Hi, a school-supplies distributor wants a small tracked robot kit from us for teaching programming, 3,000 a year. Pupils of 12 and up put it together with hand tools, write a program and send it off to find its way round obstacles without touching them. They have to build and change the sensor circuit themselves, without soldering. It should turn on the spot, cross a metre of table in 15 seconds, climb a 15 degree ramp and get over a 10 mm thick book, all with 100 g of the class's own extras on board. Somebody will hold the tracks while it's driving, and it has to survive that.

It lives indoors and goes back into a tray, so keep it within 230 mm long, 155 wide and 140 high, and under 600 g with batteries but without extras. It runs at 6 V, for 4 hours, on batteries any corner shop sells. It has to take our 24-pin controller module (two rows of 12, rows 15.24 mm apart), and the schools program it through the nine-pin serial leads they already own. Some classes will leave the track gear off and run the same base on the distributor's plain 65 mm wheels, which push onto a 25-tooth, 5.9 mm spline.

Parts and labour need to stay under 75 dollars a robot, and that includes paying off any tooling in the first year. Use whatever suits: we have milling, turning, presses, welding, laser cutting and folding, moulding machines and a few printers here, and regular suppliers for castings, extrusions, rubber, gears, springs, plating, circuit boards and catalogue parts.

## Design

**1. What a lesson asks of each track**

- Worst moving mass is 0.6 + 0.1 = 0.7 kg, or 6.9 N.
- Ramp: 6.9 × sin 15° / 2 = 0.9 N a track.
- I allow 1 N a track for drag in the wheels, an estimate still to be tested.
- At a floor friction of 1, a track slips at 6.9 / 2 = 3.4 N. A drive that holds more than about 4.5 N will skid before it labours.
- Speed: 1 m in 15 s is 67 mm/s.

**2. A track that can still spin on the spot**

A track flat on the floor from end to end would grip books best, but it resists turning. With the end wheels 167 mm apart and the weight on them, a spin takes 3.4 × 83.5 / 59.1 = 4.8 N a track, plus drag. I lift both end wheels and leave two road wheels on the floor, 57 mm apart. The spin then takes 3.4 × 28.5 / 59.1 = 1.6 N.

In front the track rises 16 mm over 42.5 mm, which meets a 10 mm edge on a slope. Behind, it rises 7.5 mm over 67.5 mm. If the weight moves behind the rear road wheel on a ramp, the robot settles back by 6° instead of falling over.

**3. Drive: a complete servo on each side**

Bare gearmotors would need two motor bridges on our board and an adapter for the distributor's spline. A standard continuous-rotation servo holds motor, gears and bridge, needs one signal line, and already has the 25-tooth spline. The price aim settles it.

- The sprocket has 16 teeth on a stretched link pitch of 6.54 mm, so one turn moves 104.6 mm. At 60 rpm that is 105 mm/s free.
- Rated pull is 0.1 N m × 2π / 0.1046 m = 6.0 N, against 2.6 N for a spin with drag.
- With 1 N of drag the torque is 0.017 of the 0.29 N m stall, so speed falls by about 6% to 98 mm/s.

The servos' tabs bolt to the outside of the chassis walls and their bodies point inward, leaving 29 mm between them for spare lead. The track's middle overhangs each servo's neck by 6.4 mm.

**4. Tension without a tensioner**

A sprung arm would add a pivot, a spring and a stop on each side. The rubber can do the work. Bought strips totalling 66 links hook into a loop 422.4 mm long, which lies 431.4 mm long on the wheels. That is 2.1% of stretch at 2.9 N a per cent, or 6.2 N. Both runs stay taut to a pull of about 12 N. The rear axle sits in a slot with 1.5 mm each way, which changes the loop by 3 mm and the tension by about 2 N. Rubber relaxes, so the lasting tension must be measured.

**5. Eight free wheels without ball bearings**

Ball bearings would mean 16 a robot. At about 85 rpm and 12 N, a moulded bore on a 4-40 screw sees 12 / (14 × 2.85) = 0.3 MPa, so I leave them out. Wear on the thread crests is to be tested. One nut outside the side plate, and a nut and lock washer inside, clamp each screw.

The rear screw is the hardest worked: 12.4 N × 13.7 mm / 0.87 mm³ = 195 MPa at the thread root. With the axle fully back the tension rises, and the screw sees about 260 MPa. A held track asks far more, so these are socket cap screws of hardened alloy steel.

**6. One folded frame for tracks or wheels**

A moulded tub might need a 20,000 dollar tool, or 7 dollars a robot in the first year. I fold the chassis from 1.5 mm 5052 aluminium, 82 mm wide, with slots for the class's extras. Flat side plates, 2 mm thick, carry the free wheels and come off for wheel use.

A 25.4 mm ball at the tail then touches the floor. It reaches 31.5 mm below the servo axis, against the wheels' 32.5 mm radius, so the tail sits 1 mm low, or 1.5 mm with the play round its pin. On tracks the ball hangs 13 mm clear.

**7. Cells below, controller above**

Four AA cells give 6 V. C cells would last longer but add about 170 g to a 482 g robot, over the limit. The holder hangs under the rear deck, open below, so cells change without tools.

The main board, 77.5 × 101.6 mm, stands 25.4 mm above the deck. It has the 24-pin socket, the nine-pin socket and a 170-point breadboard. A three-position switch gives off, logic only, and logic with drives. A diode feeds the module's own 470 µF capacitor and, from it, a small step-up converter that gives the module 6 V. The converter takes about 8 mA and works down to 2 V; on fresh cells the capacitor loses 8 mA × 0.1 s / 470 µF = 1.7 V while the motors start. At 4.2 V, 5 mA × 6 V × 0.1 s = 3 mJ would drain it from 3.9 V to 1.6 V, so the sagging cells must still give 2.3 V.

The servo leads and battery cord rise through one grommet. Its 10.3 mm bore passes the 8.6 mm barrel plug.

**8. Eyes that don't see their own lamps**

Two infrared lamps point 20° outward in black tubes, and two receivers stand above them on long legs. Everything plugs into the breadboard and the sockets beside it. Two front posts with their screws stand 1.75 mm higher than the receivers.

**Making the pieces**

- Chassis: laser cut and folded; the standoff holes lie 1.5 mm from a bend, so they are drilled afterwards.
- Side plates: laser cut from 2 mm sheet; one outline serves both sides.
- Heat sink: 1 mm aluminium, cut, folded and anodised black.
- Standoffs and guard posts: turned from 6.35 mm aluminium bar.
- Tail ball: turned from HDPE rod.
- Wheels and sprockets: moulded in ABS with drafted faces. At 18,000 road wheels a year the tool should pay; to be costed.
- Horns, lamp holders and shields: moulded in nylon, which takes formed threads and crush ribs.
- Main and module boards: glass epoxy, from the board supplier.
- Bought: servos, track strips, battery holder, cells, connectors, electronic parts, grommet, split pin, screws, nuts and washers.

**Putting it together**

1. Grommet and standoffs onto the deck.
2. Servos from outside, then the side plates.
3. Battery holder, tail ball and split pin.
4. Sprockets screwed to their horns, pushed onto the splines and held by the centre screws.
5. Free wheels, with the rear ones in mid-slot; their screws take a 3/32 inch hex key.
6. Strips hooked into loops and stretched on.
7. Main board, posts, module and servo plugs.
8. Lamps, receivers and resistors into the breadboard; cells and power plug last.

Each servo's neutral point is trimmed from the tail, with a thin driver between wall and battery holder.

**Check against the brief**

- Size: met. 201.4 of 230 mm long with the rear axles fully back, about 137 of 155 wide with track play, 126 of 140 high over the jumper wires.
- Mass: met on estimate, 482 of 600 g; to be weighed.
- 1 m in 15 s: met by calculation, about 10 s on fresh cells. With 50 rpm servos it would take longer than 15 s once the cells sag below about 4.9 V. The 60 rpm ones keep 104.6 × 4.2 / 6 − 6 = 67 mm/s down to 4.2 V. That speed leaves nothing over for more drag than my estimate, so the metre must also be timed on tired cells.
- Turning on the spot: met by calculation, 2.6 N needed of 6.0 N.
- 15° ramp with 100 g: the drive meets it, 1.9 N of 6.0 N; grip to be tested.
- 10 mm book: to be tested. At 7.5 mm off the floor the side plates might rub as the edge passes between the road wheels, so their lower edge rises to 12 mm there and clears the book by 2 mm.
- Tracks held: not met yet, to be tested once the current limit below is in, and the weakest point. A stalled servo pulls 17 N, so the slack run goes loose and the track may skip. If it doesn't, the rear axle screw sees about 35 N and 550 MPa, or in reverse the foremost one 33 N and 520 MPa. A plain steel screw would bend, so all eight are hardened alloy steel that yields above 900 MPa. The nuts' preload and a rear axle fully back come on top, so the total must be worked out and a tightening torque set. A 1.5 mm side plate would be at its yield too; at 2 mm it sees 1.5² / 2² = 0.56 of that. On tired cells a long stall can still reset the module. The servos' feed needs a current limit, set by test, that keeps the module running and still lets the robot spin. It must also spare the motors: stalled together they take 1.5 A × 4.6 V / 2 = 3.5 W each, which the 1.6 A fuse lets pass.
- 6 V from corner-shop batteries: met, 4 × 1.5 V from AA cells. 4 hours: to be tested. It allows about 0.5 A on average from 2 Ah cells; steady rated pull takes 0.7 × 1.2 = 0.84 A, as the 60 rpm servos draw about a fifth more than 50 rpm ones. At that pull 4 hours are missed, at 2 / 0.84 = 2.4 h; if a lesson's measured average tops 0.5 A, thriftier servos are needed. Without the converter, the module's capacitor would bridge only 40 ms of a motor start at 5.2 V, or 5 mA × 0.04 s / 470 µF = 0.4 V, and below about 4.8 V the module would reset. With it, cells at 4.2 V can lose 4.2 − 0.3 − 2 = 1.9 V in a start; two stalled servos take 1.4 V from fresh ones but more from tired ones, so the current limit must hold the loss below 1.9 V.
- Finding its way round obstacles: to be tested. There are no encoders, so straight running depends on the trim. The lamps shine level, 102 mm up, so a downward tilt that catches lower obstacles must be worked out.
- Circuit without soldering, and hand tools: met; the eyes plug in, and drivers, a hex key, a spanner and pliers do the rest.
- 24-pin module and nine-pin lead: met, with two rows of 12, 15.24 mm apart, and a DE-9 socket.
- 65 mm wheels: 25-tooth, 5.9 mm spline and ride height met, with the tail up to 1.5 mm low.
- 3,000 a year: suits the processes chosen.
- 75 dollars: not costed; parts, labour and moulds over 3,000 robots must be added up before release. Complete servos, bought tracks, plain wheel bores and the folded chassis serve it.
- Not accepted: feeding the servos through the regulator from a 9 V supply would make (9 − 5) × 0.84 = 3.4 W, too much for the small heat sink, which could burn a finger. A detector on the main board therefore keeps the drives off above 7 V.
- One supply at a time: the 9 V battery and the power plug share the same space, so only one fits.

**Held tracks on tired cells**

The current limit asked for above isn't yet in the model that follows. It holds up its release.

design.py (build123d, millimetres) builds the pieces and their assembly, and ends with product, the parts list, where each made piece names the folder of its shop programs. Its other words: bodies: what moves as one, the first standing still; joins: how the copies of a body hold; joints: a tree, each at 0 in the pose drawn; holds_by: the pair that keeps a setting, or hand, or load; stops: copies that meet at the end of a range; couples: gears, screws, belts and cables; rolls: how it runs on the floor; cables: drawn only; order: each copy with the way it comes from, and how far; show: about six seconds of the product at work; along: threaded on before the wire is fixed; yearly: how many are made in a year; spec: the ratings, loads, sizes and flows of such a product; drives: what moves each axis. Part 1 of 3:

FILE: design.py
"""Tracked classroom robot: folded chassis, two servo drives, rubber tracks, controller board and infrared eyes.

X runs to the robot's left, the nose points to -Y, and Y = 0 is midway between the standoffs.
"""

from functools import cache
from math import acos, atan2, cos, degrees, dist, radians, sin, sqrt, tan

from build123d import *


RIGHT, LEFT = -1, 1
SIDES = {"right": RIGHT, "left": LEFT}
GRID = 2.54
DRAFT = 1
CASE_DRAFT = 0.6
CRUSH_RIBS, CRUSH_RIB_D, CRUSH = 6, 0.6, 0.2  # ribs of the moulded press fits

# 4-40 UNC screws, nuts and lock washers
SCREW_D, SCREW_PITCH, SCREW_HOLE, TAP_DRILL = 2.845, 0.635, 3.2, 2.25
HEAD_D, HEAD_H, FLAT_HEAD_D, FLAT_HEAD_ANGLE = 5.5, 2, 5.4, 82
SHORT_SCREW, PLATE_SCREW, AXLE_SCREW, POST_SCREW = 6.35, 9.5, 22.2, 38.1
CAP_HEAD_D, CAP_HEAD_H, CAP_KEY, CAP_KEY_DEPTH = 4.65, 2.84, 2.38, 1.3
NUT_AF, NUT_H, SMALL_NUT_AF, SMALL_NUT_H = 6.35, 2.4, 4.76, 1.6
WASHER_D, WASHER_T = 6.9, 0.45

# Track of a hobby track set: flat strips of 30, 10 and 8 links in Shore 85 A, hooked into a loop
STRIPS = {"Long strip": 30, "Front medium strip": 10, "Lower medium strip": 10, "Lower short strip": 8, "Rear short strip": 8}
LINKS, FIRST_JOINT = sum(STRIPS.values()), -19
HOOK_AT, HOOK_L, NECK_W, STRAP_BAR_AT, STRAP_BAR_L, JOINT_GAP = 3.6, 1.8, 9.4, 1.9, 1.6, 0.05
TRACK_W, BELT_T = 17.5, 1.2
# The loop is 422.4 long when free and 431.4 on its wheels; at 2.9 N a per cent, that stretch gives 6 N. Both runs stay taut
# up to a pull of 12 N, and to 16 N with the rear idler at the end of its slot; the whole robot weighs under 5 N.
FREE_PITCH = 6.4
TRACK_GRIP = 0.1  # the stretched belt beds so far onto every wheel
BAR_L, BAR_H, BAR_END_H, BAR_CROWN_W = 2.2, 1.6, 1.2, 13
LUG_L, LUG_TIP_L, LUG_EDGE_H, LUG_GAP = 5.2, 4.4, 1.6, 12.2
LUG_H, LUG_LAND = 2.4, 0.8  # the lugs rise toward the wheels, and flank the road wheels' rims by 1.25
# The band runs between the shoulders, and these bear on the road wheels' rims: a skidding track can't tilt below a floor friction of 1.5
SHOULDER_H, SHOULDER_GAP = 1.2, 7
WINDOW_L, WINDOW_W = 3.9, 3.5  # at a joint the window also notches the strap, which so clears the driving tooth
EDGE_SLIT_L, EDGE_SLIT_DEPTH = 1.1, 2

# Free wheels
IDLER_D, IDLER_RIM_D = 32.5, 29
WHEEL_D, WHEEL_RIM_D = 22.5, 20
RIM_W, BAND_W, WHEEL_WALL = 11.4, 6.4, 1.5
HUB_L, HUB_D, HUB_END_D, WHEEL_BORE = 7.9, 7, 6.3, 3.05
BOSS_D, BOSS_H, HEAD_WELL_D, HEAD_SEAT = 8.6, 5, 6, 0.4
IDLER_HOLES, IDLER_HOLE_D, IDLER_HOLE_R = 3, 4.2, 8
WHEEL_RIBS, WHEEL_RIB_T, WHEEL_RIB_H = 3, 1, 3.5
HUB_END = -RIM_W / 2 - HUB_L
BORE_WAIST = (HUB_END + HEAD_SEAT) / 2
END_PLAY = 0.2

# Sprocket and horn
SPROCKET_TEETH, SPROCKET_D, SPROCKET_TIP_D, SPROCKET_RIM_D = 16, 32, 36.8, 27.5
SPROCKET_W, SPROCKET_BAND_W, SPROCKET_WALL, SPROCKET_BORE = 8.8, 5.2, 1.1, 7
TOOTH_ROOT, TOOTH_TIP, TOOTH_W = 2.7, 0.7, 2.8
TOOTH_FLANK = 10  # where the belt bears; friction keeps it from riding up so steep a flank
WEB_BACK, WEB_FRONT, PAD_FRONT, PAD_D = -0.3, 1.5, 2, 6.2
SPROCKET_TURN = 61
HORN_D, HORN_T, HORN_HUB_D, HORN_H = 21, 2.4, 9, 5.2
HORN_RING_D, HORN_RING_TOP_D, HORN_RING_H = 9.4, 8, 0.9
HORN_SCREW_R, HORN_PILOT = 7.5, 2.4
HORN_BOSS_D, HORN_BOSS_H, HORN_RIB_W = 5.7, 2.2, 3  # the sprocket's screws bite 4 deep and end inside
HORN_SMALL_D, HORN_SMALL_R, HORN_SMALL_TURN = 1.4, 8.5, 27
HORN_FLOOR, HORN_WELL_D, HORN_HOLE = 1.3, 5.6, 2.9
SPLINE_TEETH, SPLINE_D, SPLINE_ROOT_D, SPLINE_L = 25, 5.9, 5.3, 3.4  # 25T servo spline
SPLINE_PLAY, SPLINE_LEAD_IN = 0.03, 0.5

# Chassis, with depths measured down from the top of the deck
SHEET, BEND_R = 1.5, 1.5
FOLD = SHEET + BEND_R
CHASSIS_W, NOSE_Y, TAIL_Y = 82, -60, 67.5
WALL_FRONT, WALL_REAR, WALL_DEPTH = -61.5, 61, 31.75
WALL_FRONT_DEPTH, WALL_REAR_DEPTH, WALL_FLAT = 26, 17, (-46, 20)
WALL_SLOTS, WALL_SLOT_L = [(45.5, 9), (32.5, 15.5), (19.5, 22)], 24
WALL_SPARE_HOLE = (-56, 22)
SLOT_W, DECK_SLOT_L = 3.2, 15.5
DECK_SLOT_X, DECK_SLOT_Y, DECK_SLOT_PITCH = 31, -2.5, 26
DECK_CROSS_SLOT = (13.5, -52.3)
DECK_CENTRE_SLOTS = [(57.2, 10), (6.5, 8.5)]
DECK_SMALL_HOLES, DECK_BIG_HOLE, DECK_BIG_HOLE_D = [(27.5, 35.5), (27.5, -41)], (31.5, 56.5), 7.5
GROMMET_Y, GROMMET_HOLE, GROMMET_D, GROMMET_BORE, GROMMET_LIP = -8.6, 12.7, 17, 10.3, 1.6
NOSE_W, NOSE_DEPTH, NOSE_R, NOSE_RELIEF = 66, 25.5, 8, 3.5
NOSE_SLOT, NOSE_SLOT_L, NOSE_SLOT_W = (13, 6.2), 9, 2.5
NOSE_CENTRE_SLOT, NOSE_HOLE = (12.5, 15), (9.5, 10.5)

# Tail, with the ball on which the robot rests when it runs on wheels
TAIL_W, TAIL_FOOT_W, TAIL_DEPTH = 67, 46, 44
TAIL_SLOTS = [(17.3, 9.7, 17.5), (19.3, 16, 8.5)]
ARCH_TOP, EAR_GAP, EAR_W, EAR_REACH = 15, 27, 11, 8.5
BALL_D, BALL_FLAT_D, BALL_BORE, BALL_Y, BALL_DEPTH = 25.4, 6, 2.2, 72.5, 35
SPLIT_PIN_D, SPLIT_PIN_L, EAR_HOLE = 1.6, 40, 2

# Axles: Y, depth under the deck, diameter on which the track lies
AXLES = {
    "sprocket": (-12.2, 16.2, SPROCKET_D),
    "front idler": (-75.5, 31, WHEEL_D),
    "front wheel": (-33, 47, WHEEL_D),
    "rear wheel": (24, 47, WHEEL_D),
    "rear idler": (91.5, 34.5, IDLER_D),
}
FREE_AXLES = [name for name in AXLES if name != "sprocket"]
DECK_Z = BAR_H + BELT_T - TRACK_GRIP + WHEEL_D / 2 + AXLES["front wheel"][1]
DRIVE_Y, DRIVE_DEPTH = AXLES["sprocket"][:2]

# Side plate
PLATE_T = 2  # at 1.5 a held track would bring the plate to its yield
PLATE_TOP, PLATE_CORNER_R, PLATE_TIP_R, PLATE_KEEL_R = (-57.5, 60), 2, 5, 6.5
KEEL_ARCH, KEEL_ARCH_R = 12, 4  # height of the lower edge off the floor between the road wheels, where a 10 high book passes
PLATE_WINDOW = (59, 23.5)
IDLER_TRAVEL = 3  # the rear axle is clamped in the middle of a slot under its nuts, which sets the loop's length by 3 each way
PLATE_SCREWS = [(50.5, 9), (29.5, 22), (-54.5, 9)]
WALL_X = CHASSIS_W / 2
PLATE_X = WALL_X + PLATE_T
TRACK_X = PLATE_X + NUT_H + END_PLAY / 2 + HUB_L + RIM_W / 2

# Standard continuous-rotation servo. Its X runs forward from the output shaft, its Z outward from the chassis wall.
CASE_L, CASE_W, CASE_R, CASE_X = 40.5, 20, 1.5, 9.8
CASE_BOTTOM, CASE_TOP = -26.5, 8  # the top stays 1.35 inside the track's edge, which has 0.45 of side play
CASE_SEAMS, SEAM_W, SEAM_DEPTH = (-23.3, -4), 0.3, 0.2
CASE_SLOPE, CASE_LEDGE = (23, 26.5), 6
CASE_PANEL = (24, 15)
TAB_SPAN, TAB_W, TAB_T, TAB_HOLE, TAB_SLIT, TAB_HOLES = 55.5, 19, 2.5, 4.2, 2.4, (50.4, 10)
GUSSET_L, GUSSET_H, GUSSET_T = 5, 2, 1.2
GEAR_COVER_D, GEAR_COVER_TOP, NECK_D, NECK_TOP = 17, 9.5, 12, 11.7
CASE_SCREWS, CASE_SCREW_D, CASE_SCREW_L, CASE_SCREW_SEAT, CASE_NOTCH = (36.2, 15.7), 1.7, 25, -25.1, 4.2
OUTPUT_D, OUTPUT_FOOT, OUTPUT_PLAY, OUTPUT_PILOT = 6, 2, 0.1, 2.1
TRIM_Z, TRIM_HOLE, TRIM_DEPTH = -6.5, 3, 2.5  # a driver reaches the neutral trimmer from the tail, between wall and battery holder, with the cells in
LEAD_D, LEAD_Z, RELIEF_W, RELIEF_END_W, RELIEF_H, RELIEF_OUT = 1.2, -23.8, 6, 5.2, 2.9, 1.8
SERVO_Y = DRIVE_Y - CASE_X
SERVO_WINDOW, SERVO_LEAD_NOTCH = (41.3, 20.8), (1.8, 6.4)
HORN_FACE = TRACK_X + WEB_BACK - WALL_X
SPLINE_TOP = HORN_FACE - HORN_H + SPLINE_L
CENTRE_SCREW_D, CENTRE_SCREW_L = 2.6, 8

# Standoffs and guard posts
STANDOFF_D, STANDOFF_L, STANDOFF_THREAD, STANDOFF_DRILL = 6.35, 25.4, 7, 9.5
TAP_POINT = TAP_DRILL / 2 / tan(radians(59))
POST_L, POST_BORE, TURNED_EDGE = 31.75, 3.1, 0.3
BOARD_HOLES = (69.85, 95.25)

# Main board; places are the middles of the parts
BOARD_W, BOARD_L, BOARD_T = 77.5, 101.6, 1.6
BOARD_Z = DECK_Z + STANDOFF_L + BOARD_T
# The parts on top, from the serial socket forward
PIN_W, PIN_HOLE, PIN_TAIL = 0.64, 1, 2.8
SOCKET_H, SOCKET_DEPTH = 8.5, 6
SERIAL_AT, SERIAL_SIZE, SERIAL_POSTS = (-14.3, 44.6), (30.8, 12.4, 12.5), 25  # DE-9 socket
JACK_AT, JACK_SIZE, JACK_AXIS = (32.3, 16.5), (9, 14, 11), 6.5  # for a 5.5 x 2.1 barrel plug
CLIP_X, CLIP_YS, CLIP_SIZE, CLIP_T = 22.3, (31.5, 44.2), (9.5, 15.5), 0.6  # PP3 battery snaps
CLIP_AXIS = 11.3  # the thickest PP3, 17.5, lies 0.55 above the head of the board's screw
STUD_D, STUD_H, SNAP_D, SNAP_GRIP, SNAP_FINGERS, EYELET_D, EYELET_HOLE = 5.7, 3, 7.6, 0.2, 6, 3.8, 2
CAPACITORS_AT, CAPACITOR_D, CAPACITOR_H = [(13.5, 44.5), (13.5, 30.5)], 8, 12
REGULATOR_AT, REGULATOR_LEGS_Y = (31.3, -12.2), 5  # TO-220, placed by its hole
SINK_L, SINK_W, SINK_H, SINK_T, SINK_Y = 19, 13.6, 9.5, 1, -8
SINK_FINS, SINK_GAP, SINK_GAP_DEPTH = 5, 1.6, 4.5
CONVERTER_AT, CONVERTER_SIZE = (12.5, 14.5), (11.6, 7.6, 10.2)
LAMP_AT = (20.9, 2.3)
EXPANSION_AT = (4.7, 2.2)
RESET_AT, SWITCH_AT, SWITCH_SIZE = (-15.8, 2.2), (-27.5, 2.5), (7, 12, 5.5)
HEADERS_AT, HEADER_SIZE, JUMPER_AT = [(32.3, -38.6), (32.3, -24.4)], (10.4, 10.4, 10), (32.3, -31.5)
SIGNAL_AT, POWER_AT = (-5.4, -13.7), (19, -30.4)
BREADBOARD_AT, BREADBOARD_SIZE, BREADBOARD_ROWS = (-5.4, -32.7), (45.7, 35, 9.5), 17
MODULE_AT, MODULE_L, MODULE_W, MODULE_T, MODULE_ROWS = (-15.6, 23.7), 31, 15.6, 1, 15.24  # 24-pin DIP
DIP_SOCKET_H, MODULE_LIFT = 4.8, 7.4

SERVO_PLUG_SIZE, HEADER_FLOOR = (7.8, 2.4, 15), 2.5
PLUG_D, PLUG_L, PLUG_TAIL_L, BARREL_D, BARREL_BORE, BARREL_L = 8.6, 17, 8, 5.5, 2.1, 9.5
SWITCH_THROW = 4
CORD_D, JUMPER_D = 1.5, 1.3

# Infrared eyes: first breadboard row of the receiver, row of the emitter's anode, lines of receiver and emitter, root of the tube
EYES = {"right": (0, 3, 0, 1, -25), "left": (13, 12, 9, 8, 10.3)}
TUBE_Y, TUBE_H, TUBE_SPLAY = -51.5, 13.8, 20
TUBE_D, HOLDER_L, SHIELD_L, SHIELD_MOUTH = 7.3, 14.5, 7, 3.8
HOLDER_BORE, HOLDER_END, HOLDER_SEAT, HOLDER_SLOT = 4.6, 1.2, 11.5, (3.6, 1)
LAMP_PLAY = 0.1  # between the crush ribs of holder and shield
LED_D, LED_FLANGE_D, LED_H = 5, 5.8, 8.6  # T-1 3/4 lamp
RECEIVER_SIZE, RECEIVER_H, LENS_D = (7, 2.8, 8), 28, 4.4
RESISTOR_H, RESISTOR_D, RESISTOR_L, WIRE_D = 25.5, 2.4, 6.4, 0.6

# Stock battery holder for four AA cells, with nickel-plated steel springs
CELL_D, CELL_L, CELL_PITCH = 14.3, 50.3, 15.8
BAY_Y, BAY_L, BAY_FLOOR, BAY_END_T, BAY_END_H = 32.3, 57, 1.8, 1.6, 16
BAY_WALL_T, BAY_WALL_H, BAY_RIB_T, BAY_NOTCH = 1, 9, 0.9, 9
CLAW_XS, CLAW_W, CLAW_H, CLAW_WINDOW = (9.5, 18), 7, 14.2, 2.5  # neighbours' claws are staggered, so each cell has four of its own
CLAW_BARB = 0.7  # the lips stand 12.9 apart, and still catch the thinnest AA cell, 13.7, by 0.4 a side
BAY_SCREWS_Y = (4.6, 60)
CORD_GRIP_GAP, CORD_GRIP_T, CORD_GRIP_L, CORD_GRIP_H = 1.3, 1.2, 4, 5.4  # the cord is pushed in behind this lug, which relieves the tags
STRAP_T, STRAP_W, RIVET_D, RIVET_HEAD_D, RIVET_HEAD_H = 0.3, 6, 2, 3.6, 1.2  # a spring's end coil grips the head
RIVET_HOLE, TAG_PITCH, TAG_HOLE = 2.1, 4.4, 1.2
SPRING_D, SPRING_WIRE, SPRING_FREE = 4.6, 0.55, 7.5  # four coils, which press with 6 N and have 0.04 ohm


# ---------------------------------------------------------------- shared geometry

UP = (Align.CENTER, Align.CENTER, Align.MIN)


def lean(height, angle=DRAFT):
    return abs(height) * tan(radians(angle))


def polar(r, angle):
    return r * cos(radians(angle)), r * sin(radians(angle))


def both(x, y):
    return [(-x, y), (x, y)]


def outline(points):
    """A face through (x, y) corners; a third number rounds that corner."""
    with BuildSketch() as sketch:
        with BuildLine():
            Polyline(*[p[:2] for p in points], close=True)
        make_face()
        for x, y, r in (p for p in points if len(p) == 3):
            fillet(sketch.vertices().sort_by_distance((x, y, 0))[0], r)
    face = sketch.sketch.face()
    return face if face.normal_at().Z > 0 else -face


def turned(points):
    """A solid of revolution about Z through (radius, z) corners."""
    return Solid.revolve(Plane.XZ * outline(points), 360, Axis.Z)


def prism(face, low, high, plane=Plane.XY):
    return Solid.extrude(plane.offset(low) * face, plane.z_dir * (high - low))


def wire(points, radius, d=WIRE_D):
    """Round wire bent through points."""
    with BuildPart() as part:
        with BuildLine() as path:
            FilletPolyline(*points, radius=radius)
        with BuildSketch(Plane(points[0], z_dir=Vector(points[1]) - Vector(points[0]))):
            Circle(d / 2)
        sweep(path=path.wire())
    return part.part


def crush_ribs(d, mouth, root, in_bore=True):
    """Ribs along Z that grip a shaft or a seat of diameter d, each with a lead-in at the mouth."""
    r = CRUSH_RIB_D / 2
    rib = turned([(0, mouth), (r / 2, mouth), (r, mouth + (0.6 if root > mouth else -0.6)), (r, root), (0, root)])
    circle = d / 2 + (r - CRUSH / 2) * (1 if in_bore else -1)
    return [rib.moved(Pos(*polar(circle, 360 * (k + 0.5) / CRUSH_RIBS))) for k in range(CRUSH_RIBS)]


def wrap(circles):
    """For circles (x, y, r) in anticlockwise order: the outward normal, in degrees, of the tangent that leaves each."""
    pairs = zip(circles, circles[1:] + circles[:1])
    return [degrees(atan2(b[1] - a[1], b[0] - a[0]) - acos((a[2] - b[2]) / dist(a[:2], b[:2]))) for a, b in pairs]


def hull(circles, grow=0):
    """The face inside a band drawn tight round the circles."""
    normals = wrap(circles)

    def on(k, angle):
        x, y, r = circles[k % len(circles)]
        return Vector(x, y) + Vector(*polar(r + grow, angle))

    with BuildSketch() as sketch:
        with BuildLine():
            for k, leave in enumerate(normals):
                arrive = normals[k - 1]
                ThreePointArc(on(k, arrive), on(k, arrive + (leave - arrive) % 360 / 2), on(k, leave))
                Line(on(k, leave), on(k + 1, leave))
        make_face()
    return sketch.sketch.face()


# ---------------------------------------------------------------- 4-40 fasteners

def cross_recess(top, width, depth):
    wing = outline([(-width / 2, top + 0.1), (-width / 6, top - depth), (width / 6, top - depth), (width / 2, top + 0.1)])
    return [prism(wing, -width / 10, width / 10, plane) for plane in (Plane.XZ, Plane.YZ)]


@cache
def pan_screw(length, d=SCREW_D, head_d=HEAD_D, head_h=HEAD_H, point=0.35):
    with BuildPart() as screw:
        with BuildSketch(Plane.XZ):
            with BuildLine():
                Polyline((head_d / 4, head_h), (0, head_h), (0, -length), (d / 2 - min(point, 0.4 * d), -length), (d / 2, point - length),
                         (d / 2, 0), (head_d / 2, 0), (head_d / 2, 0.4 * head_h))
                RadiusArc((head_d / 2, 0.4 * head_h), (head_d / 4, head_h), -0.35 * head_d)
            make_face()
        revolve(axis=Axis.Z)
        for wing in cross_recess(head_h, 0.55 * head_d, 0.75 * head_h):
            add(wing, mode=Mode.SUBTRACT)
    return screw.part


def make_short_screw():
    return pan_screw(SHORT_SCREW)


def make_sprocket_screw():
    return pan_screw(SHORT_SCREW)


def make_plate_screw():
    return pan_screw(PLATE_SCREW)


@cache
def make_axle_screw():
    with BuildPart() as screw:
        add(turned([(0, CAP_HEAD_H), (0, -AXLE_SCREW), (SCREW_D / 2 - 0.35, -AXLE_SCREW), (SCREW_D / 2, 0.35 - AXLE_SCREW),
                    (SCREW_D / 2, 0), (CAP_HEAD_D / 2, 0), (CAP_HEAD_D / 2, CAP_HEAD_H)]))
        with BuildSketch(Plane.XY.offset(CAP_HEAD_H)):
            RegularPolygon(CAP_KEY / 2, 6, major_radius=False)
        extrude(amount=-CAP_KEY_DEPTH, mode=Mode.SUBTRACT)
    return screw.part


def make_post_screw():
    return pan_screw(POST_SCREW)


def countersink_depth(d):
    return (FLAT_HEAD_D - d) / 2 / tan(radians(FLAT_HEAD_ANGLE / 2))


def make_holder_screw():
    with BuildPart() as screw:
        add(turned([(0, 0), (0, -PLATE_SCREW), (SCREW_D / 2 - 0.35, -PLATE_SCREW), (SCREW_D / 2, 0.35 - PLATE_SCREW),
                    (SCREW_D / 2, -countersink_depth(SCREW_D)), (FLAT_HEAD_D / 2, 0)]))
        for wing in cross_recess(0, 3, 1.5):
            add(wing, mode=Mode.SUBTRACT)
    return screw.part


def hex_nut(across_flats, height):
    r = across_flats / 2
    with BuildPart() as nut:
        with BuildSketch():
            RegularPolygon(r, 6, major_radius=False)
        extrude(amount=height)
        add(turned([(SCREW_D / 2, 0), (r - 0.1, 0), (r + 0.6, 0.4), (r + 0.6, height - 0.4), (r - 0.1, height), (SCREW_D / 2, height)]), mode=Mode.INTERSECT)
    return nut.part


def make_nut():
    return hex_nut(NUT_AF, NUT_H)


def make_small_nut():
    return hex_nut(SMALL_NUT_AF, SMALL_NUT_H)


def make_lock_washer():
    with BuildPart() as washer:
        with BuildSketch():
            Circle(WASHER_D / 2)
            Circle(SCREW_D / 2 + 0.1, mode=Mode.SUBTRACT)
            with PolarLocations(SCREW_D / 2 + 0.4, 6):
                Rectangle(1.2, 0.7, mode=Mode.SUBTRACT)
        extrude(amount=WASHER_T)
    return washer.part


# ---------------------------------------------------------------- chassis and side plates

DECK_HALF, DECK_FRONT, DECK_REAR = WALL_X - FOLD, NOSE_Y + FOLD, TAIL_Y - FOLD
EAR_ROOT = EAR_GAP / 2 + FOLD
EAR_TOP, EAR_BOTTOM = BALL_DEPTH - EAR_W / 2, BALL_DEPTH + EAR_W / 2


def deck_face():
    """The flat of the deck between its four bends, in X and Y."""
    notch, notch_end = NOSE_W / 2 + NOSE_RELIEF, DECK_FRONT + NOSE_RELIEF / 2 + 0.5
    half = [(NOSE_W / 2, DECK_FRONT), (NOSE_W / 2, notch_end, 1.5), (notch, notch_end, 1.5), (notch, WALL_FRONT, 0.8), (DECK_HALF, WALL_FRONT),
            (DECK_HALF, WALL_REAR), (TAIL_W / 2, WALL_REAR, 2.5), (TAIL_W / 2, DECK_REAR)]
    edge = outline(half + [(-p[0], *p[1:]) for p in reversed(half)])
    with BuildSketch() as deck:
        add(edge)
        with Locations(*[p for hole in DECK_SMALL_HOLES for p in both(*hole)]):
            Circle(SCREW_HOLE / 2, mode=Mode.SUBTRACT)
        with Locations(*both(*DECK_BIG_HOLE)):
            Circle(DECK_BIG_HOLE_D / 2, mode=Mode.SUBTRACT)
        with Locations((0, GROMMET_Y)):
            Circle(GROMMET_HOLE / 2, mode=Mode.SUBTRACT)
        with Locations((0, DECK_SLOT_Y)), GridLocations(2 * DECK_SLOT_X, DECK_SLOT_PITCH, 2, 3):
            SlotOverall(DECK_SLOT_L, SLOT_W, rotation=90, mode=Mode.SUBTRACT)
        with Locations(*both(*DECK_CROSS_SLOT)):
            SlotOverall(DECK_SLOT_L, SLOT_W, mode=Mode.SUBTRACT)
        for y, length in DECK_CENTRE_SLOTS:
            with Locations((0, y)):
                SlotOverall(length, SLOT_W, rotation=90, mode=Mode.SUBTRACT)
    return deck.sketch.face()


def wall_face():
    """A side wall below its bend, in Y and Z."""
    edge = outline([(WALL_FRONT, -FOLD), (WALL_FRONT, -WALL_FRONT_DEPTH, 3), (WALL_FLAT[0], -WALL_DEPTH, 10), (WALL_FLAT[1], -WALL_DEPTH, 10),
                    (WALL_REAR, -WALL_REAR_DEPTH, 3), (WALL_REAR, -FOLD)])
    with BuildSketch() as wall:
        add(edge)
        with Locations((SERVO_Y, -DRIVE_DEPTH)):
            RectangleRounded(*SERVO_WINDOW, 0.8, mode=Mode.SUBTRACT)
            with Locations((SERVO_WINDOW[0] / 2, 0)):
                RectangleRounded(2 * SERVO_LEAD_NOTCH[0], SERVO_LEAD_NOTCH[1], 0.8, mode=Mode.SUBTRACT)
            with GridLocations(*TAB_HOLES, 2, 2):
                Circle(SCREW_HOLE / 2, mode=Mode.SUBTRACT)
        with Locations(*[(y, -depth) for y, depth in WALL_SLOTS]):
            SlotOverall(WALL_SLOT_L, SLOT_W, mode=Mode.SUBTRACT)
        with Locations(*[(y, -depth) for y, depth in (PLATE_SCREWS[2], WALL_SPARE_HOLE)]):
            Circle(SCREW_HOLE / 2, mode=Mode.SUBTRACT)
    return wall.sketch.face()


def nose_face():
    """The pointed front flap below its bend, in X and Z."""
    with BuildSketch() as nose:
        with BuildLine():
            reach = NOSE_DEPTH - NOSE_R - FOLD
            flank = degrees(atan2(reach, NOSE_W / 2) - acos(NOSE_R / sqrt(reach ** 2 + (NOSE_W / 2) ** 2)))
            x, z = polar(NOSE_R, flank)
            z -= NOSE_DEPTH - NOSE_R
            Polyline((x, z), (NOSE_W / 2, -FOLD), (-NOSE_W / 2, -FOLD), (-x, z))
            ThreePointArc((-x, z), (0, -NOSE_DEPTH), (x, z))
        make_face()
        with Locations(*both(NOSE_SLOT[0], -NOSE_SLOT[1])):
            SlotOverall(NOSE_SLOT_L, NOSE_SLOT_W, mode=Mode.SUBTRACT)
        with Locations((0, -NOSE_CENTRE_SLOT[0])):
            SlotOverall(NOSE_CENTRE_SLOT[1], NOSE_SLOT_W, rotation=90, mode=Mode.SUBTRACT)
        with Locations(*both(NOSE_HOLE[0], -NOSE_HOLE[1])):
            Circle(NOSE_SLOT_W / 2, mode=Mode.SUBTRACT)
    return nose.sketch.face()


def tail_face():
    """The tail below its bend, with the arch for the ball, in X and Z."""
    half = [(TAIL_W / 2, -FOLD), (TAIL_FOOT_W / 2, -TAIL_DEPTH, 2), (EAR_ROOT, -TAIL_DEPTH, 1.5), (EAR_ROOT, -EAR_TOP),
            (EAR_ROOT + SHEET, -EAR_TOP, 0.7), (EAR_ROOT + SHEET, SHEET - EAR_TOP, 0.7), (EAR_GAP / 2, SHEET - EAR_TOP)]
    edge = outline(half + [(-p[0], *p[1:]) for p in reversed(half)])
    crown_r = 9.5
    crown = (0, -ARCH_TOP - crown_r, crown_r)
    arch = hull([crown, (-EAR_GAP / 2 + 1, -EAR_TOP, 1), (EAR_GAP / 2 - 1, -EAR_TOP, 1)])
    with BuildSketch() as tail:
        add(edge)
        add(arch, mode=Mode.SUBTRACT)
        for x, depth, length in TAIL_SLOTS:
            with Locations(*both(x, -depth)):
                SlotOverall(length, SLOT_W, mode=Mode.SUBTRACT)
    return tail.sketch.face()


def ear_face():
    """An ear of the tail beyond its bend, in Y and Z."""
    root, tip = TAIL_Y + BEND_R, TAIL_Y + EAR_REACH
    edge = outline([(root, -EAR_TOP), (root, -EAR_BOTTOM), (tip, -EAR_BOTTOM, 4), (tip, -EAR_TOP, 4)])
    with BuildSketch() as ear:
        add(edge)
        with Locations((BALL_Y, -BALL_DEPTH)):
            Circle(EAR_HOLE / 2, mode=Mode.SUBTRACT)
    return ear.sketch.face()


def bend(start, end, towards, radius=BEND_R, thickness=SHEET):
    """A quarter bend about the line from start to end, that begins on the side given by towards."""
    start, end, towards = Vector(start), Vector(end), Vector(towards)
    inner, outer = towards * radius, towards * (radius + thickness)
    section = Face(Wire.make_polygon([start + inner, end + inner, end + outer, start + outer]))
    return Solid.revolve(section, 90, Axis(start, end - start))


@cache
def make_chassis():
    front = Plane.XZ
    deck, wall, nose, tail, ear = deck_face(), wall_face(), nose_face(), tail_face(), ear_face()
    left = [prism(wall, WALL_X - SHEET, WALL_X, Plane.YZ), bend((DECK_HALF, WALL_FRONT, -FOLD), (DECK_HALF, WALL_REAR, -FOLD), (0, 0, 1)),
            prism(ear, EAR_GAP / 2, EAR_GAP / 2 + SHEET, Plane.YZ),
            bend((EAR_ROOT, TAIL_Y + BEND_R, -EAR_TOP), (EAR_ROOT, TAIL_Y + BEND_R, -EAR_BOTTOM), (0, -1, 0))]
    with BuildPart() as chassis:
        add(prism(deck, -SHEET, 0))
        add(bend((-NOSE_W / 2, DECK_FRONT, -FOLD), (NOSE_W / 2, DECK_FRONT, -FOLD), (0, 0, 1)))
        add(prism(nose, -NOSE_Y - SHEET, -NOSE_Y, front))
        add(bend((TAIL_W / 2, DECK_REAR, -FOLD), (-TAIL_W / 2, DECK_REAR, -FOLD), (0, 0, 1)))
        add(prism(tail, -TAIL_Y, SHEET - TAIL_Y, front))
        add(left)
        mirror(left, Plane.YZ)
        with GridLocations(*BOARD_HOLES, 2, 2):
            Hole(SCREW_HOLE / 2, FOLD)
    return chassis.part


def plate_face():
    """The side plate in Y and Z, from the top of the deck."""
    corners = [(y, -PLATE_CORNER_R, PLATE_CORNER_R) for y in reversed(PLATE_TOP)]
    lobes = [(AXLES[name][0], -AXLES[name][1], PLATE_TIP_R if "idler" in name else PLATE_KEEL_R) for name in FREE_AXLES]
    edge = hull(corners + lobes)
    front, rear = (AXLES[name][0] for name in ("front wheel", "rear wheel"))
    arch = outline([(front, -DECK_Z), (front + KEEL_ARCH, KEEL_ARCH - DECK_Z, KEEL_ARCH_R),
                    (rear - KEEL_ARCH, KEEL_ARCH - DECK_Z, KEEL_ARCH_R), (rear, -DECK_Z)])
    with BuildSketch() as plate:
        add(edge)
        add(arch, mode=Mode.SUBTRACT)
        with Locations((SERVO_Y, -DRIVE_DEPTH)):
            RectangleRounded(*PLATE_WINDOW, 0.8, mode=Mode.SUBTRACT)
        with Locations(*[lobe[:2] for lobe in lobes[:-1]], *[(y, -depth) for y, depth in PLATE_SCREWS]):
            Circle(SCREW_HOLE / 2, mode=Mode.SUBTRACT)
        with Locations(lobes[-1][:2]):
            SlotCenterToCenter(IDLER_TRAVEL, SCREW_HOLE, mode=Mode.SUBTRACT)
    return plate.sketch.face()


def make_side_plate():
    face = plate_face()
    with BuildPart() as plate:
        extrude(face, amount=PLATE_T, dir=(0, 0, 1))
    return plate.part


def make_standoff():
    r, edge = STANDOFF_D / 2, TURNED_EDGE
    end = [(0, STANDOFF_DRILL + TAP_POINT), (TAP_DRILL / 2, STANDOFF_DRILL), (TAP_DRILL / 2, STANDOFF_THREAD), (SCREW_D / 2, STANDOFF_THREAD),
           (SCREW_D / 2, 0.2), (SCREW_D / 2 + 0.2, 0), (r - edge, 0), (r, edge)]
    profile = outline(end + [(x, STANDOFF_L - z) for x, z in reversed(end)])
    with BuildPart() as standoff:
        revolve(Plane.XZ * profile, Axis.Z)
    return standoff.part


def make_guard_post():
    with BuildPart() as post:
        Cylinder(STANDOFF_D / 2, POST_L, align=UP)
        chamfer(post.edges().filter_by(GeomType.CIRCLE), TURNED_EDGE)
        Hole(POST_BORE / 2)
    return post.part


BALL_HALF = sqrt(BALL_D ** 2 - BALL_FLAT_D ** 2) / 2


def make_tail_ball():
    with BuildPart() as ball:
        Sphere(BALL_D / 2)
        Box(BALL_D + 1, BALL_D + 1, 2 * BALL_HALF, mode=Mode.INTERSECT)
        Hole(BALL_BORE / 2)
    return ball.part


def make_split_pin():
    """Along +Z from its eye; the legs are spread beyond the far ear."""
    r, through = SPLIT_PIN_D / 2, EAR_GAP + 2 * SHEET
    legs = [wire([(0, way * 0.35, through - 2), (0, way * 0.35, through), (0, way * 1.6, through + 1.2), (0, way * 2.6, SPLIT_PIN_L)], 0.8, r) for way in (-1, 1)]
    with BuildPart() as pin:
        with Locations((0, 0, -0.6)):
            Cylinder(r, through + 0.2, align=UP)
        with Locations(Location((0, 0, -1.7), (0, 90, 0))):
            Torus(1.4, 0.5)
        add(legs)
    return pin.part


def make_grommet():
    """Its groove takes the deck, from Z = 0 down."""
    r, neck, bore = GROMMET_D / 2, GROMMET_HOLE / 2, GROMMET_BORE / 2
    top, bottom = GROMMET_LIP, -SHEET - GROMMET_LIP
    profile = outline([(bore, top, 0.8), (bore, bottom, 0.8), (r, bottom, 1.2), (r, -SHEET), (neck, -SHEET), (neck, 0), (r, 0), (r, top, 1.2)])
    with BuildPart() as grommet:
        revolve(Plane.XZ * profile, Axis.Z)
    return grommet.part


# ---------------------------------------------------------------- wheels and track; Z points outward from the middle of the track

def rim_profile(band_d, rim_d, band_w, rim_w, wall, web):
    """Half section of a rim with its raised band, from the web's back round to the web's front, drafted away from Z = 0."""
    band, rim, inner = band_d / 2, rim_d / 2, rim_d / 2 - wall
    half = [(band - lean(band_w / 2), band_w / 2, 0.3), (rim, band_w / 2), (rim - lean((rim_w - band_w) / 2), rim_w / 2, 0.4), (inner + lean(rim_w / 2), rim_w / 2, 0.3)]
    back = [(p[0], -p[1], *p[2:]) for p in reversed(half)]
    return [(inner, web[0], 0.4), *back, (band, 0), *half, (inner, web[1], 0.4)]


def free_wheel(band_d, rim_d):
    web, mouth = WHEEL_WALL / 2, WHEEL_BORE / 2 + lean(HEAD_SEAT - BORE_WAIST, CASE_DRAFT)
    return outline([(mouth, HEAD_SEAT), (WHEEL_BORE / 2, BORE_WAIST), (mouth, HUB_END + 0.3), (mouth + 0.3, HUB_END), (HUB_END_D / 2, HUB_END), (HUB_D / 2, -web, 0.4),
                    *rim_profile(band_d, rim_d, BAND_W, RIM_W, WHEEL_WALL, (-web, web)),
                    (BOSS_D / 2 + lean(BOSS_H), web, 0.4), (BOSS_D / 2, BOSS_H, 0.3), (HEAD_WELL_D / 2 + lean(BOSS_H), BOSS_H, 0.3), (HEAD_WELL_D / 2, HEAD_SEAT)])


def make_rear_idler():
    profile = free_wheel(IDLER_D, IDLER_RIM_D)
    with BuildPart() as wheel:
        revolve(Plane.XZ * profile, Axis.Z)
        with PolarLocations(IDLER_HOLE_R, IDLER_HOLES):
            Hole(IDLER_HOLE_D / 2)
    return wheel.part


def make_road_wheel():
    profile = free_wheel(WHEEL_D, WHEEL_RIM_D)
    inner, outer = HUB_END_D / 2 - 0.5, WHEEL_RIM_D / 2 - WHEEL_WALL / 2
    with BuildPart() as wheel:
        revolve(Plane.XZ * profile, Axis.Z)
        with BuildSketch(Plane.XY.offset(-WHEEL_WALL / 2 - WHEEL_RIB_H)):
            with PolarLocations((inner + outer) / 2, WHEEL_RIBS, start_angle=60):
                Rectangle(outer - inner, WHEEL_RIB_T)
        extrude(amount=WHEEL_RIB_H + 0.3, taper=-DRAFT)
    return wheel.part


def make_sprocket():
    root, tip, seat = SPROCKET_D / 2, SPROCKET_TIP_D / 2, HORN_RING_H + 0.1
    profile = outline([(SPROCKET_BORE / 2, PAD_FRONT), (SPROCKET_BORE / 2, WEB_BACK + seat), (HORN_RING_TOP_D / 2, WEB_BACK + seat), (HORN_RING_D / 2 + 0.1, WEB_BACK),
                       *rim_profile(SPROCKET_D, SPROCKET_RIM_D, SPROCKET_BAND_W, SPROCKET_W, SPROCKET_WALL, (WEB_BACK, WEB_FRONT)),
                       (HORN_RING_D / 2 + 0.8, WEB_FRONT), (HORN_RING_D / 2 + 0.8, PAD_FRONT)])
    flank = [(root - 0.5, TOOTH_ROOT / 2 + lean(0.5, TOOTH_FLANK)), (root + BELT_T, TOOTH_ROOT / 2 - lean(BELT_T, TOOTH_FLANK), 1), (tip, TOOTH_TIP / 2)]
    tooth = outline(flank + [(p[0], -p[1], *p[2:]) for p in reversed(flank)])
    with BuildPart() as sprocket:
        revolve(Plane.XZ * profile, Axis.Z)
        with BuildSketch():
            with PolarLocations(0, SPROCKET_TEETH):
                add(tooth)
        extrude(amount=TOOTH_W / 2, both=True)
        with BuildSketch(Plane.XY.offset(WEB_FRONT)):
            with PolarLocations(HORN_SCREW_R, 4):
                Circle(PAD_D / 2)
        extrude(amount=PAD_FRONT - WEB_FRONT)
        with PolarLocations(HORN_SCREW_R, 4):
            Hole(SCREW_HOLE / 2)
    return sprocket.part


TRACK_CIRCLES = [(y, -depth, d / 2 - TRACK_GRIP) for y, depth, d in AXLES.values()]
TRACK_NORMALS = wrap(TRACK_CIRCLES)
TRACK_RUNS = [(radians((TRACK_NORMALS[k] - TRACK_NORMALS[k - 1]) % 360) * (a[2] + BELT_T / 2), sqrt(dist(a[:2], b[:2]) ** 2 - (a[2] - b[2]) ** 2))
              for k, (a, b) in enumerate(zip(TRACK_CIRCLES, TRACK_CIRCLES[1:] + TRACK_CIRCLES[:1]))]
TRACK_LENGTH = sum(map(sum, TRACK_RUNS))
LINK_PITCH = TRACK_LENGTH / LINKS


def station(link):
    """A frame on the inside of the belt, X along it and Y outward; whole links fall on windows, and link 0 on a sprocket tooth."""
    first = radians((180 - SPROCKET_TURN - TRACK_NORMALS[-1]) % (360 / SPROCKET_TEETH)) * (TRACK_CIRCLES[0][2] + BELT_T / 2)
    s, k = (first + link * LINK_PITCH) % TRACK_LENGTH, 0
    while s > sum(TRACK_RUNS[k]):
        s, k = s - sum(TRACK_RUNS[k]), k + 1
    (y, z, r), arc = TRACK_CIRCLES[k], TRACK_RUNS[k][0]
    angle = TRACK_NORMALS[k - 1] + degrees(min(s, arc) / (r + BELT_T / 2))
    return Pos(y, z) * Rot(0, 0, angle - 90) * Pos(-max(s - arc, 0), r)


def strip_span(name):
    names = list(STRIPS)
    start = FIRST_JOINT + sum(STRIPS[n] for n in names[:names.index(name)])
    return start, start + STRIPS[name]


def belt(start, end):
    """The side face of the plain belt between two stations."""
    steps = 2 * int(end - start) + 2
    frames = [station(start + (end - start) * k / steps) for k in range(steps + 1)]
    sides = [[(frame * Pos(0, h)).position for frame in frames] for h in (-3, 4)]
    return (hull(TRACK_CIRCLES, BELT_T) - hull(TRACK_CIRCLES)) & outline([(p.X, p.Y) for p in sides[0] + sides[1][::-1]])


def cross_bar(length, root_from, root_to):
    """A bar across the outside of the track, rooted in the belt between two distances from the middle."""
    half, root, under = TRACK_W / 2, BELT_T / 2, BELT_T + JOINT_GAP
    side = [(root_from, under)] * (root_from > 0) + [(root_from, root), (root_to, root)] + [(root_to, under), (half, under)] * (root_to < half)
    side += [(half, BELT_T + BAR_END_H), (BAR_CROWN_W / 2, BELT_T + BAR_H)]
    return prism(outline(side + [(-x, h) for x, h in reversed(side) if x]), -length / 2, length / 2, Plane.ZY)


def guide_lugs(gap):
    """A link's two lugs, each with the shoulder on its inner side; the shoulders stand gap apart."""
    root, near, half = BELT_T / 2, LUG_GAP / 2, TRACK_W / 2
    side = prism(outline([(-LUG_L / 2, root), (-LUG_TIP_L / 2, -LUG_H), (LUG_TIP_L / 2, -LUG_H), (LUG_L / 2, root)]), -TRACK_W, TRACK_W)
    section = [(gap / 2, root), (gap / 2, -SHOULDER_H), (near, -SHOULDER_H), (near, -LUG_H), (near + LUG_LAND, -LUG_H), (half, -LUG_EDGE_H), (half, root)]
    return [(side & prism(outline([(way * x, h) for x, h in section]), -LUG_L, LUG_L, Plane.ZY)).solid() for way in (-1, 1)]


def track_strip(name):
    """A strip with an eye at its start and a T-shaped hook at its end, which stands up through the next strip's eye."""
    # The strips come flat, and equal ones are alike; each is drawn as it lies stretched on the wheels
    start, end = strip_span(name)
    half, gap = TRACK_W / 2, JOINT_GAP / LINK_PITCH
    hook_end = (HOOK_AT + HOOK_L / 2) / LINK_PITCH
    body, neck, eye = belt(start + gap, end), belt(end, end + hook_end), belt(start, start + hook_end + 6 * gap)
    window = Solid.make_box(WINDOW_L, 6 * BELT_T, WINDOW_W).moved(Pos(-WINDOW_L / 2, -2 * BELT_T, -WINDOW_W / 2))
    slits = [Solid.make_box(EDGE_SLIT_L, 4 * BELT_T, 2 * EDGE_SLIT_DEPTH).moved(Pos(-EDGE_SLIT_L / 2, -2 * BELT_T, way * half - EDGE_SLIT_DEPTH)) for way in (-1, 1)]
    bar, lugs, eye_lugs = cross_bar(BAR_L, 0, half), guide_lugs(SHOULDER_GAP), guide_lugs(NECK_W)
    strap, hook = cross_bar(STRAP_BAR_L, NECK_W / 2, half), cross_bar(HOOK_L, 0, NECK_W / 2 - JOINT_GAP)
    with BuildPart() as strip:
        extrude(body, amount=half, both=True)
        extrude(eye, amount=NECK_W / 2, both=True, mode=Mode.SUBTRACT)
        extrude(neck, amount=NECK_W / 2 - JOINT_GAP, both=True)
        add([cut.moved(station(k)) for k in range(start, end + 1) for cut in (window, *slits)], mode=Mode.SUBTRACT)
        add([*[part.moved(station(k + 0.5)) for k in range(start + 1, end) for part in (*lugs, bar)], *[lug.moved(station(start + 0.5)) for lug in eye_lugs],
             strap.moved(station(start + STRAP_BAR_AT / LINK_PITCH)), hook.moved(station(end + HOOK_AT / LINK_PITCH))])
        add(window.moved(station(start)), mode=Mode.SUBTRACT)
    return strip.part


def make_long_strip():
    return track_strip("Long strip")


def make_front_medium_strip():
    return track_strip("Front medium strip")


def make_lower_medium_strip():
    return track_strip("Lower medium strip")


def make_lower_short_strip():
    return track_strip("Lower short strip")


def make_rear_short_strip():
    return track_strip("Rear short strip")


# ---------------------------------------------------------------- servo, drawn at its height above the chassis wall, and its horn

CASE_REAR, CASE_FRONT = CASE_X - CASE_L / 2, CASE_X + CASE_L / 2
CASE_CORNERS = [(CASE_X + i * CASE_SCREWS[0] / 2, j * CASE_SCREWS[1] / 2) for i in (-1, 1) for j in (-1, 1)]


def rod(d, low, high, at=(0, 0)):
    return Solid.make_cylinder(d / 2, high - low, Plane((*at, low)))


def slab(x0, x1, y0, y1, z0, z1):
    (x0, x1), (y0, y1), (z0, z1) = sorted((x0, x1)), sorted((y0, y1)), sorted((z0, z1))
    return Solid.make_box(x1 - x0, y1 - y0, z1 - z0, Plane((x0, y0, z0)))


def make_servo_case():
    """Top, middle and bottom of the case with the lead's strain relief; motor, gears and board lie inside it."""
    step = outline([(CASE_SLOPE[0], CASE_TOP), (CASE_SLOPE[1], CASE_LEDGE), (CASE_FRONT, CASE_LEDGE), (CASE_FRONT, CASE_TOP)])
    gussets = [outline([(x, TAB_T), (x + way * GUSSET_L, TAB_T), (x + way * GUSSET_L, TAB_T + 0.3), (x, TAB_T + GUSSET_H)]) for x, way in ((CASE_REAR, -1), (CASE_FRONT, 1))]
    neck = outline([(0, CASE_TOP), (GEAR_COVER_D / 2, CASE_TOP), (GEAR_COVER_D / 2, GEAR_COVER_TOP, 0.4), (NECK_D / 2, GEAR_COVER_TOP), (NECK_D / 2, NECK_TOP, 0.6), (0, NECK_TOP)])
    relief = outline([(CASE_REAR + 1, RELIEF_W / 2), (CASE_REAR, RELIEF_W / 2), (CASE_REAR - RELIEF_OUT, RELIEF_END_W / 2),
                      (CASE_REAR - RELIEF_OUT, -RELIEF_END_W / 2), (CASE_REAR, -RELIEF_W / 2), (CASE_REAR + 1, -RELIEF_W / 2)])
    with BuildPart() as case:
        with BuildSketch(Plane.XY.offset(CASE_BOTTOM)), Locations((CASE_X, 0)):
            RectangleRounded(CASE_L, CASE_W, CASE_R)
        extrude(amount=CASE_TOP - CASE_BOTTOM)
        chamfer(case.edges().group_by(Axis.Z)[0], 0.4)
        add(prism(step, -CASE_W, CASE_W, Plane.XZ), mode=Mode.SUBTRACT)
        for seam in CASE_SEAMS:
            with BuildSketch(Plane.XY.offset(seam)), Locations((CASE_X, 0)):
                Rectangle(CASE_L + 1, CASE_W + 1)
                RectangleRounded(CASE_L - 2 * SEAM_DEPTH, CASE_W - 2 * SEAM_DEPTH, CASE_R - SEAM_DEPTH, mode=Mode.SUBTRACT)
            extrude(amount=SEAM_W / 2, both=True, mode=Mode.SUBTRACT)
        with BuildSketch(Plane.XY.offset(CASE_BOTTOM)), Locations((CASE_X, 0)):
            RectangleRounded(*CASE_PANEL, 1)
        extrude(amount=SEAM_DEPTH, mode=Mode.SUBTRACT)
        with BuildSketch(Plane.XY.offset(CASE_BOTTOM)), Locations((CASE_X, 0)), GridLocations(CASE_L, CASE_W, 2, 2):
            RectangleRounded(2 * CASE_NOTCH, 2 * CASE_NOTCH, CASE_R)
        extrude(amount=CASE_SCREW_SEAT - CASE_BOTTOM, mode=Mode.SUBTRACT)
        with BuildSketch(), Locations((CASE_X, 0)):
            RectangleRounded(TAB_SPAN, TAB_W, CASE_R)
            with GridLocations(*TAB_HOLES, 2, 2):
                Circle(TAB_HOLE / 2, mode=Mode.SUBTRACT)
            with GridLocations(TAB_SPAN, TAB_HOLES[1], 2, 2):
                Rectangle(TAB_SPAN - TAB_HOLES[0], TAB_SLIT, mode=Mode.SUBTRACT)
        extrude(amount=TAB_T)
        add([prism(gusset, -GUSSET_T / 2, GUSSET_T / 2, Plane.XZ) for gusset in gussets])
        revolve(Plane.XZ * neck, Axis.Z)
        add(prism(relief, LEAD_Z - RELIEF_H / 2, LEAD_Z + RELIEF_H / 2))
        with BuildSketch(Plane.YZ.offset(CASE_REAR)), Locations((0, LEAD_Z)):
            SlotOverall(3 * LEAD_D, LEAD_D)
        extrude(amount=2 * RELIEF_OUT, both=True, mode=Mode.SUBTRACT)
        with BuildSketch(Plane.YZ.offset(CASE_REAR)), Locations((0, TRIM_Z)):
            Circle(TRIM_HOLE / 2)
        extrude(amount=TRIM_DEPTH, mode=Mode.SUBTRACT)
        with Locations((CASE_REAR + TRIM_DEPTH, 0, TRIM_Z)):
            Box(1.6, 2.4, 0.6, mode=Mode.SUBTRACT)
        add(rod(OUTPUT_D + OUTPUT_PLAY, OUTPUT_FOOT - OUTPUT_PLAY, NECK_TOP), mode=Mode.SUBTRACT)
        add([rod(CASE_SCREW_D, CASE_SCREW_SEAT, CASE_SCREW_SEAT + CASE_SCREW_L + 1, corner) for corner in CASE_CORNERS], mode=Mode.SUBTRACT)
    return case.part


def spline_face(play=0):
    step = 360 / SPLINE_TEETH
    return outline([polar(d / 2 + play, step * (k + part)) for k in range(SPLINE_TEETH)
                    for d, part in ((SPLINE_D, -0.12), (SPLINE_D, 0.12), (SPLINE_ROOT_D, 0.5))])


def make_servo_output():
    spline_foot, r = SPLINE_TOP - SPLINE_L, OUTPUT_D / 2
    envelope = turned([(0, OUTPUT_FOOT), (r + 1, OUTPUT_FOOT), (r + 1, SPLINE_TOP - SPLINE_LEAD_IN - 1), (r - SPLINE_LEAD_IN, SPLINE_TOP), (0, SPLINE_TOP)])
    with BuildPart() as output:
        add([rod(OUTPUT_D, OUTPUT_FOOT, spline_foot), prism(spline_face(-SPLINE_PLAY), spline_foot, SPLINE_TOP)])
        add(envelope, mode=Mode.INTERSECT)
        with Locations((0, 0, SPLINE_TOP)):
            Hole(OUTPUT_PILOT / 2, CENTRE_SCREW_L + 1)
    return output.part


def horn(pilot):
    """Z = 0 is the face on which the sprocket lies."""
    floor = SPLINE_L - HORN_H
    profile = outline([(HORN_HOLE / 2, -HORN_H), (HORN_HUB_D / 2 - 0.1, -HORN_H, 0.4), (HORN_HUB_D / 2, -HORN_T, 0.4), (HORN_D / 2, -HORN_T), (HORN_D / 2, 0, 0.3),
                       (HORN_RING_D / 2, 0), (HORN_RING_TOP_D / 2, HORN_RING_H), (HORN_WELL_D / 2, HORN_RING_H), (HORN_WELL_D / 2, floor + HORN_FLOOR),
                       (HORN_HOLE / 2, floor + HORN_FLOOR)])
    socket = prism(spline_face(), -HORN_H, floor)
    mouth = SPLINE_D / 2 + SPLINE_LEAD_IN
    lead_in = turned([(0, -HORN_H), (mouth, -HORN_H), (mouth - 1, 1 - HORN_H), (0, 1 - HORN_H)])
    with BuildPart() as disc:
        revolve(Plane.XZ * profile, Axis.Z)
        with BuildSketch(Plane.XY.offset(-HORN_T)):
            with PolarLocations(HORN_SCREW_R, 4):
                Circle(HORN_BOSS_D / 2)
            with PolarLocations(HORN_SCREW_R / 2, 4):
                Rectangle(HORN_SCREW_R, HORN_RIB_W)
        extrude(amount=-HORN_BOSS_H)
        add([socket, lead_in], mode=Mode.SUBTRACT)
        with PolarLocations(HORN_SCREW_R, 4):
            Hole(pilot / 2)
        for way in (-1, 1):
            with PolarLocations(HORN_SMALL_R, 4, start_angle=way * HORN_SMALL_TURN):
                Hole(HORN_SMALL_D / 2)
    return disc.part


def make_horn():
    return horn(HORN_PILOT)


@cache
def tapping_screw(d, length):
    return pan_screw(length, d, round(1.9 * d, 1), round(0.83 * d, 1), 0.8 * d)


def make_case_screw():
    return tapping_screw(CASE_SCREW_D, CASE_SCREW_L)


def make_centre_screw():
    return tapping_screw(CENTRE_SCREW_D, CENTRE_SCREW_L)


# ---------------------------------------------------------------- main board and its parts, each drawn about its middle on the board's top

def pin_grid(columns, rows, row_pitch=GRID):
    return [((i - (columns - 1) / 2) * GRID, (j - (rows - 1) / 2) * row_pitch) for i in range(columns) for j in range(rows)]


SERIAL_PINS = [((k - 2) * 2.77, -2.9) for k in range(5)] + [((k - 1.5) * 2.77, -0.06) for k in range(4)]
SERIAL_PEGS = both(SERIAL_POSTS / 2, -1.5)
JACK_PINS = [(0, -6), (0, 0), (-4.7, -3)]  # centre pin, sleeve and break contact of the standard PJ-102A jack

CLIP_PINS = [(-2, -3.5), (-2, 3.5)]
CAPACITOR_PINS = [(0, 1.75), (0, -1.75)]
REGULATOR_PINS = [(k * GRID, REGULATOR_LEGS_Y - REGULATOR_AT[1]) for k in (1, 0, -1)]
RESET_PINS = [(x, y) for x in (-2.25, 2.25) for y in (-3.25, 3.25)]
SWITCH_PINS = [(x, y) for x in (-1.3, 1.3) for y in (4, 2, -2, -4)]
MODULE_PINS = [((5.5 - k) * GRID, MODULE_ROWS / 2) for k in range(12)] + [((k - 5.5) * GRID, -MODULE_ROWS / 2) for k in range(12)]

# Reference: piece, place, pins in the order of their numbers, hole
BOARD_PARTS = {
    "J1": ("Power jack", JACK_AT, JACK_PINS, 1.6),
    "J2": ("Battery snap", (CLIP_X, CLIP_YS[0]), CLIP_PINS, 1.3),
    "J3": ("Battery stud", (CLIP_X, CLIP_YS[1]), CLIP_PINS, 1.3),
    "J4": ("Serial socket", SERIAL_AT, SERIAL_PINS, PIN_HOLE),
    "J5": ("Module socket", MODULE_AT, MODULE_PINS, PIN_HOLE),
    "X1": ("Expansion socket", EXPANSION_AT, pin_grid(10, 2), PIN_HOLE),
    "X2": ("Signal socket", SIGNAL_AT, pin_grid(16, 1), PIN_HOLE),
    "X3": ("Power socket", POWER_AT, pin_grid(1, 13)[::-1], PIN_HOLE),
    "X4": ("Servo header", HEADERS_AT[0], pin_grid(3, 2), PIN_HOLE),
    "X5": ("Servo header", HEADERS_AT[1], pin_grid(3, 2), PIN_HOLE),
    "J6": ("Supply jumper", JUMPER_AT, pin_grid(3, 1), PIN_HOLE),
    "C1": ("Capacitor", CAPACITORS_AT[0], CAPACITOR_PINS, PIN_HOLE),
    "C2": ("Capacitor", CAPACITORS_AT[1], CAPACITOR_PINS, PIN_HOLE),
    "U1": ("Regulator", REGULATOR_AT, REGULATOR_PINS, 1.1),
    "U2": ("Converter", CONVERTER_AT, pin_grid(3, 1), PIN_HOLE),
    "D1": ("Power lamp", LAMP_AT, pin_grid(1, 2), PIN_HOLE),
    "SW1": ("Switch", SWITCH_AT, SWITCH_PINS, PIN_HOLE),
    "SW2": ("Reset button", RESET_AT, RESET_PINS, PIN_HOLE),
}
STANDOFFS_AT = [(i * BOARD_HOLES[0] / 2, j * BOARD_HOLES[1] / 2) for j in (-1, 1) for i in (-1, 1)]
PLAIN_HOLES = [*STANDOFFS_AT, REGULATOR_AT, *[(SERIAL_AT[0] + x, SERIAL_AT[1] + y) for x, y in SERIAL_PEGS]]


def bare_board(face, thickness, holes):
    """A drilled board; holes are (places, diameter)."""
    wires = [Wire.make_circle(d / 2).moved(Pos(*place)) for places, d in holes for place in places]
    with BuildPart() as board:
        extrude(Face(face.outer_wire(), wires), amount=thickness, dir=(0, 0, 1))
    return board.part


def make_main_board():
    holes = [([(x + dx, y + dy) for dx, dy in pins], d) for _, (x, y), pins, d in BOARD_PARTS.values()]
    return bare_board(Face.make_rect(BOARD_W, BOARD_L), BOARD_T, [*holes, (PLAIN_HOLES, SCREW_HOLE)])


def tails(pins, d=PIN_W, top=0.5):
    return [rod(d, -PIN_TAIL, top, pin) for pin in pins]


def contact_holes(pins, top, depth):
    """Square mouths, and below them the bores of the clips that grip a lead."""
    hole = slab(-0.55, 0.55, -0.55, 0.55, top - 1.5, top) + rod(WIRE_D, top - depth, top - 1.5)
    return [hole.moved(Pos(*pin)) for pin in pins]


def socket_strip(columns, rows):
    pins = pin_grid(columns, rows)
    with BuildPart() as socket:
        Box(columns * GRID, rows * GRID, SOCKET_H, align=UP)
        add(contact_holes(pins, SOCKET_H, SOCKET_DEPTH), mode=Mode.SUBTRACT)
        add(tails(pins))
    return socket.part


def make_expansion_socket():
    return socket_strip(10, 2)


def make_signal_socket():
    return socket_strip(16, 1)


def make_power_socket():
    return socket_strip(1, 13)


def breadboard_hole(row, column):
    """Rows count from the right; columns 1 to 5 lie ahead of the middle groove, -1 to -5 behind it."""
    return (row - (BREADBOARD_ROWS - 1) / 2) * GRID, -(column + (0.5 if column > 0 else -0.5)) * GRID


def make_breadboard():
    width, length, height = BREADBOARD_SIZE
    holes = [breadboard_hole(row, way * column) for row in range(BREADBOARD_ROWS) for way in (-1, 1) for column in range(1, 6)]
    with BuildPart() as breadboard:
        with BuildSketch():
            RectangleRounded(width, length, 1)
        extrude(amount=height)
        with Locations((0, 0, height)):
            Box(width, 2.8, 5, mode=Mode.SUBTRACT)
        add(contact_holes(holes, height, SOCKET_DEPTH + 1), mode=Mode.SUBTRACT)
    return breadboard.part


def d_shape(inset):
    wide, narrow, half = 8.5 - inset, 7.1 - inset, 4.1 - inset
    return outline([(x, SERIAL_SIZE[2] / 2 + z, 2.4 - inset) for x, z in ((-wide, half), (-narrow, -half), (narrow, -half), (wide, half))])
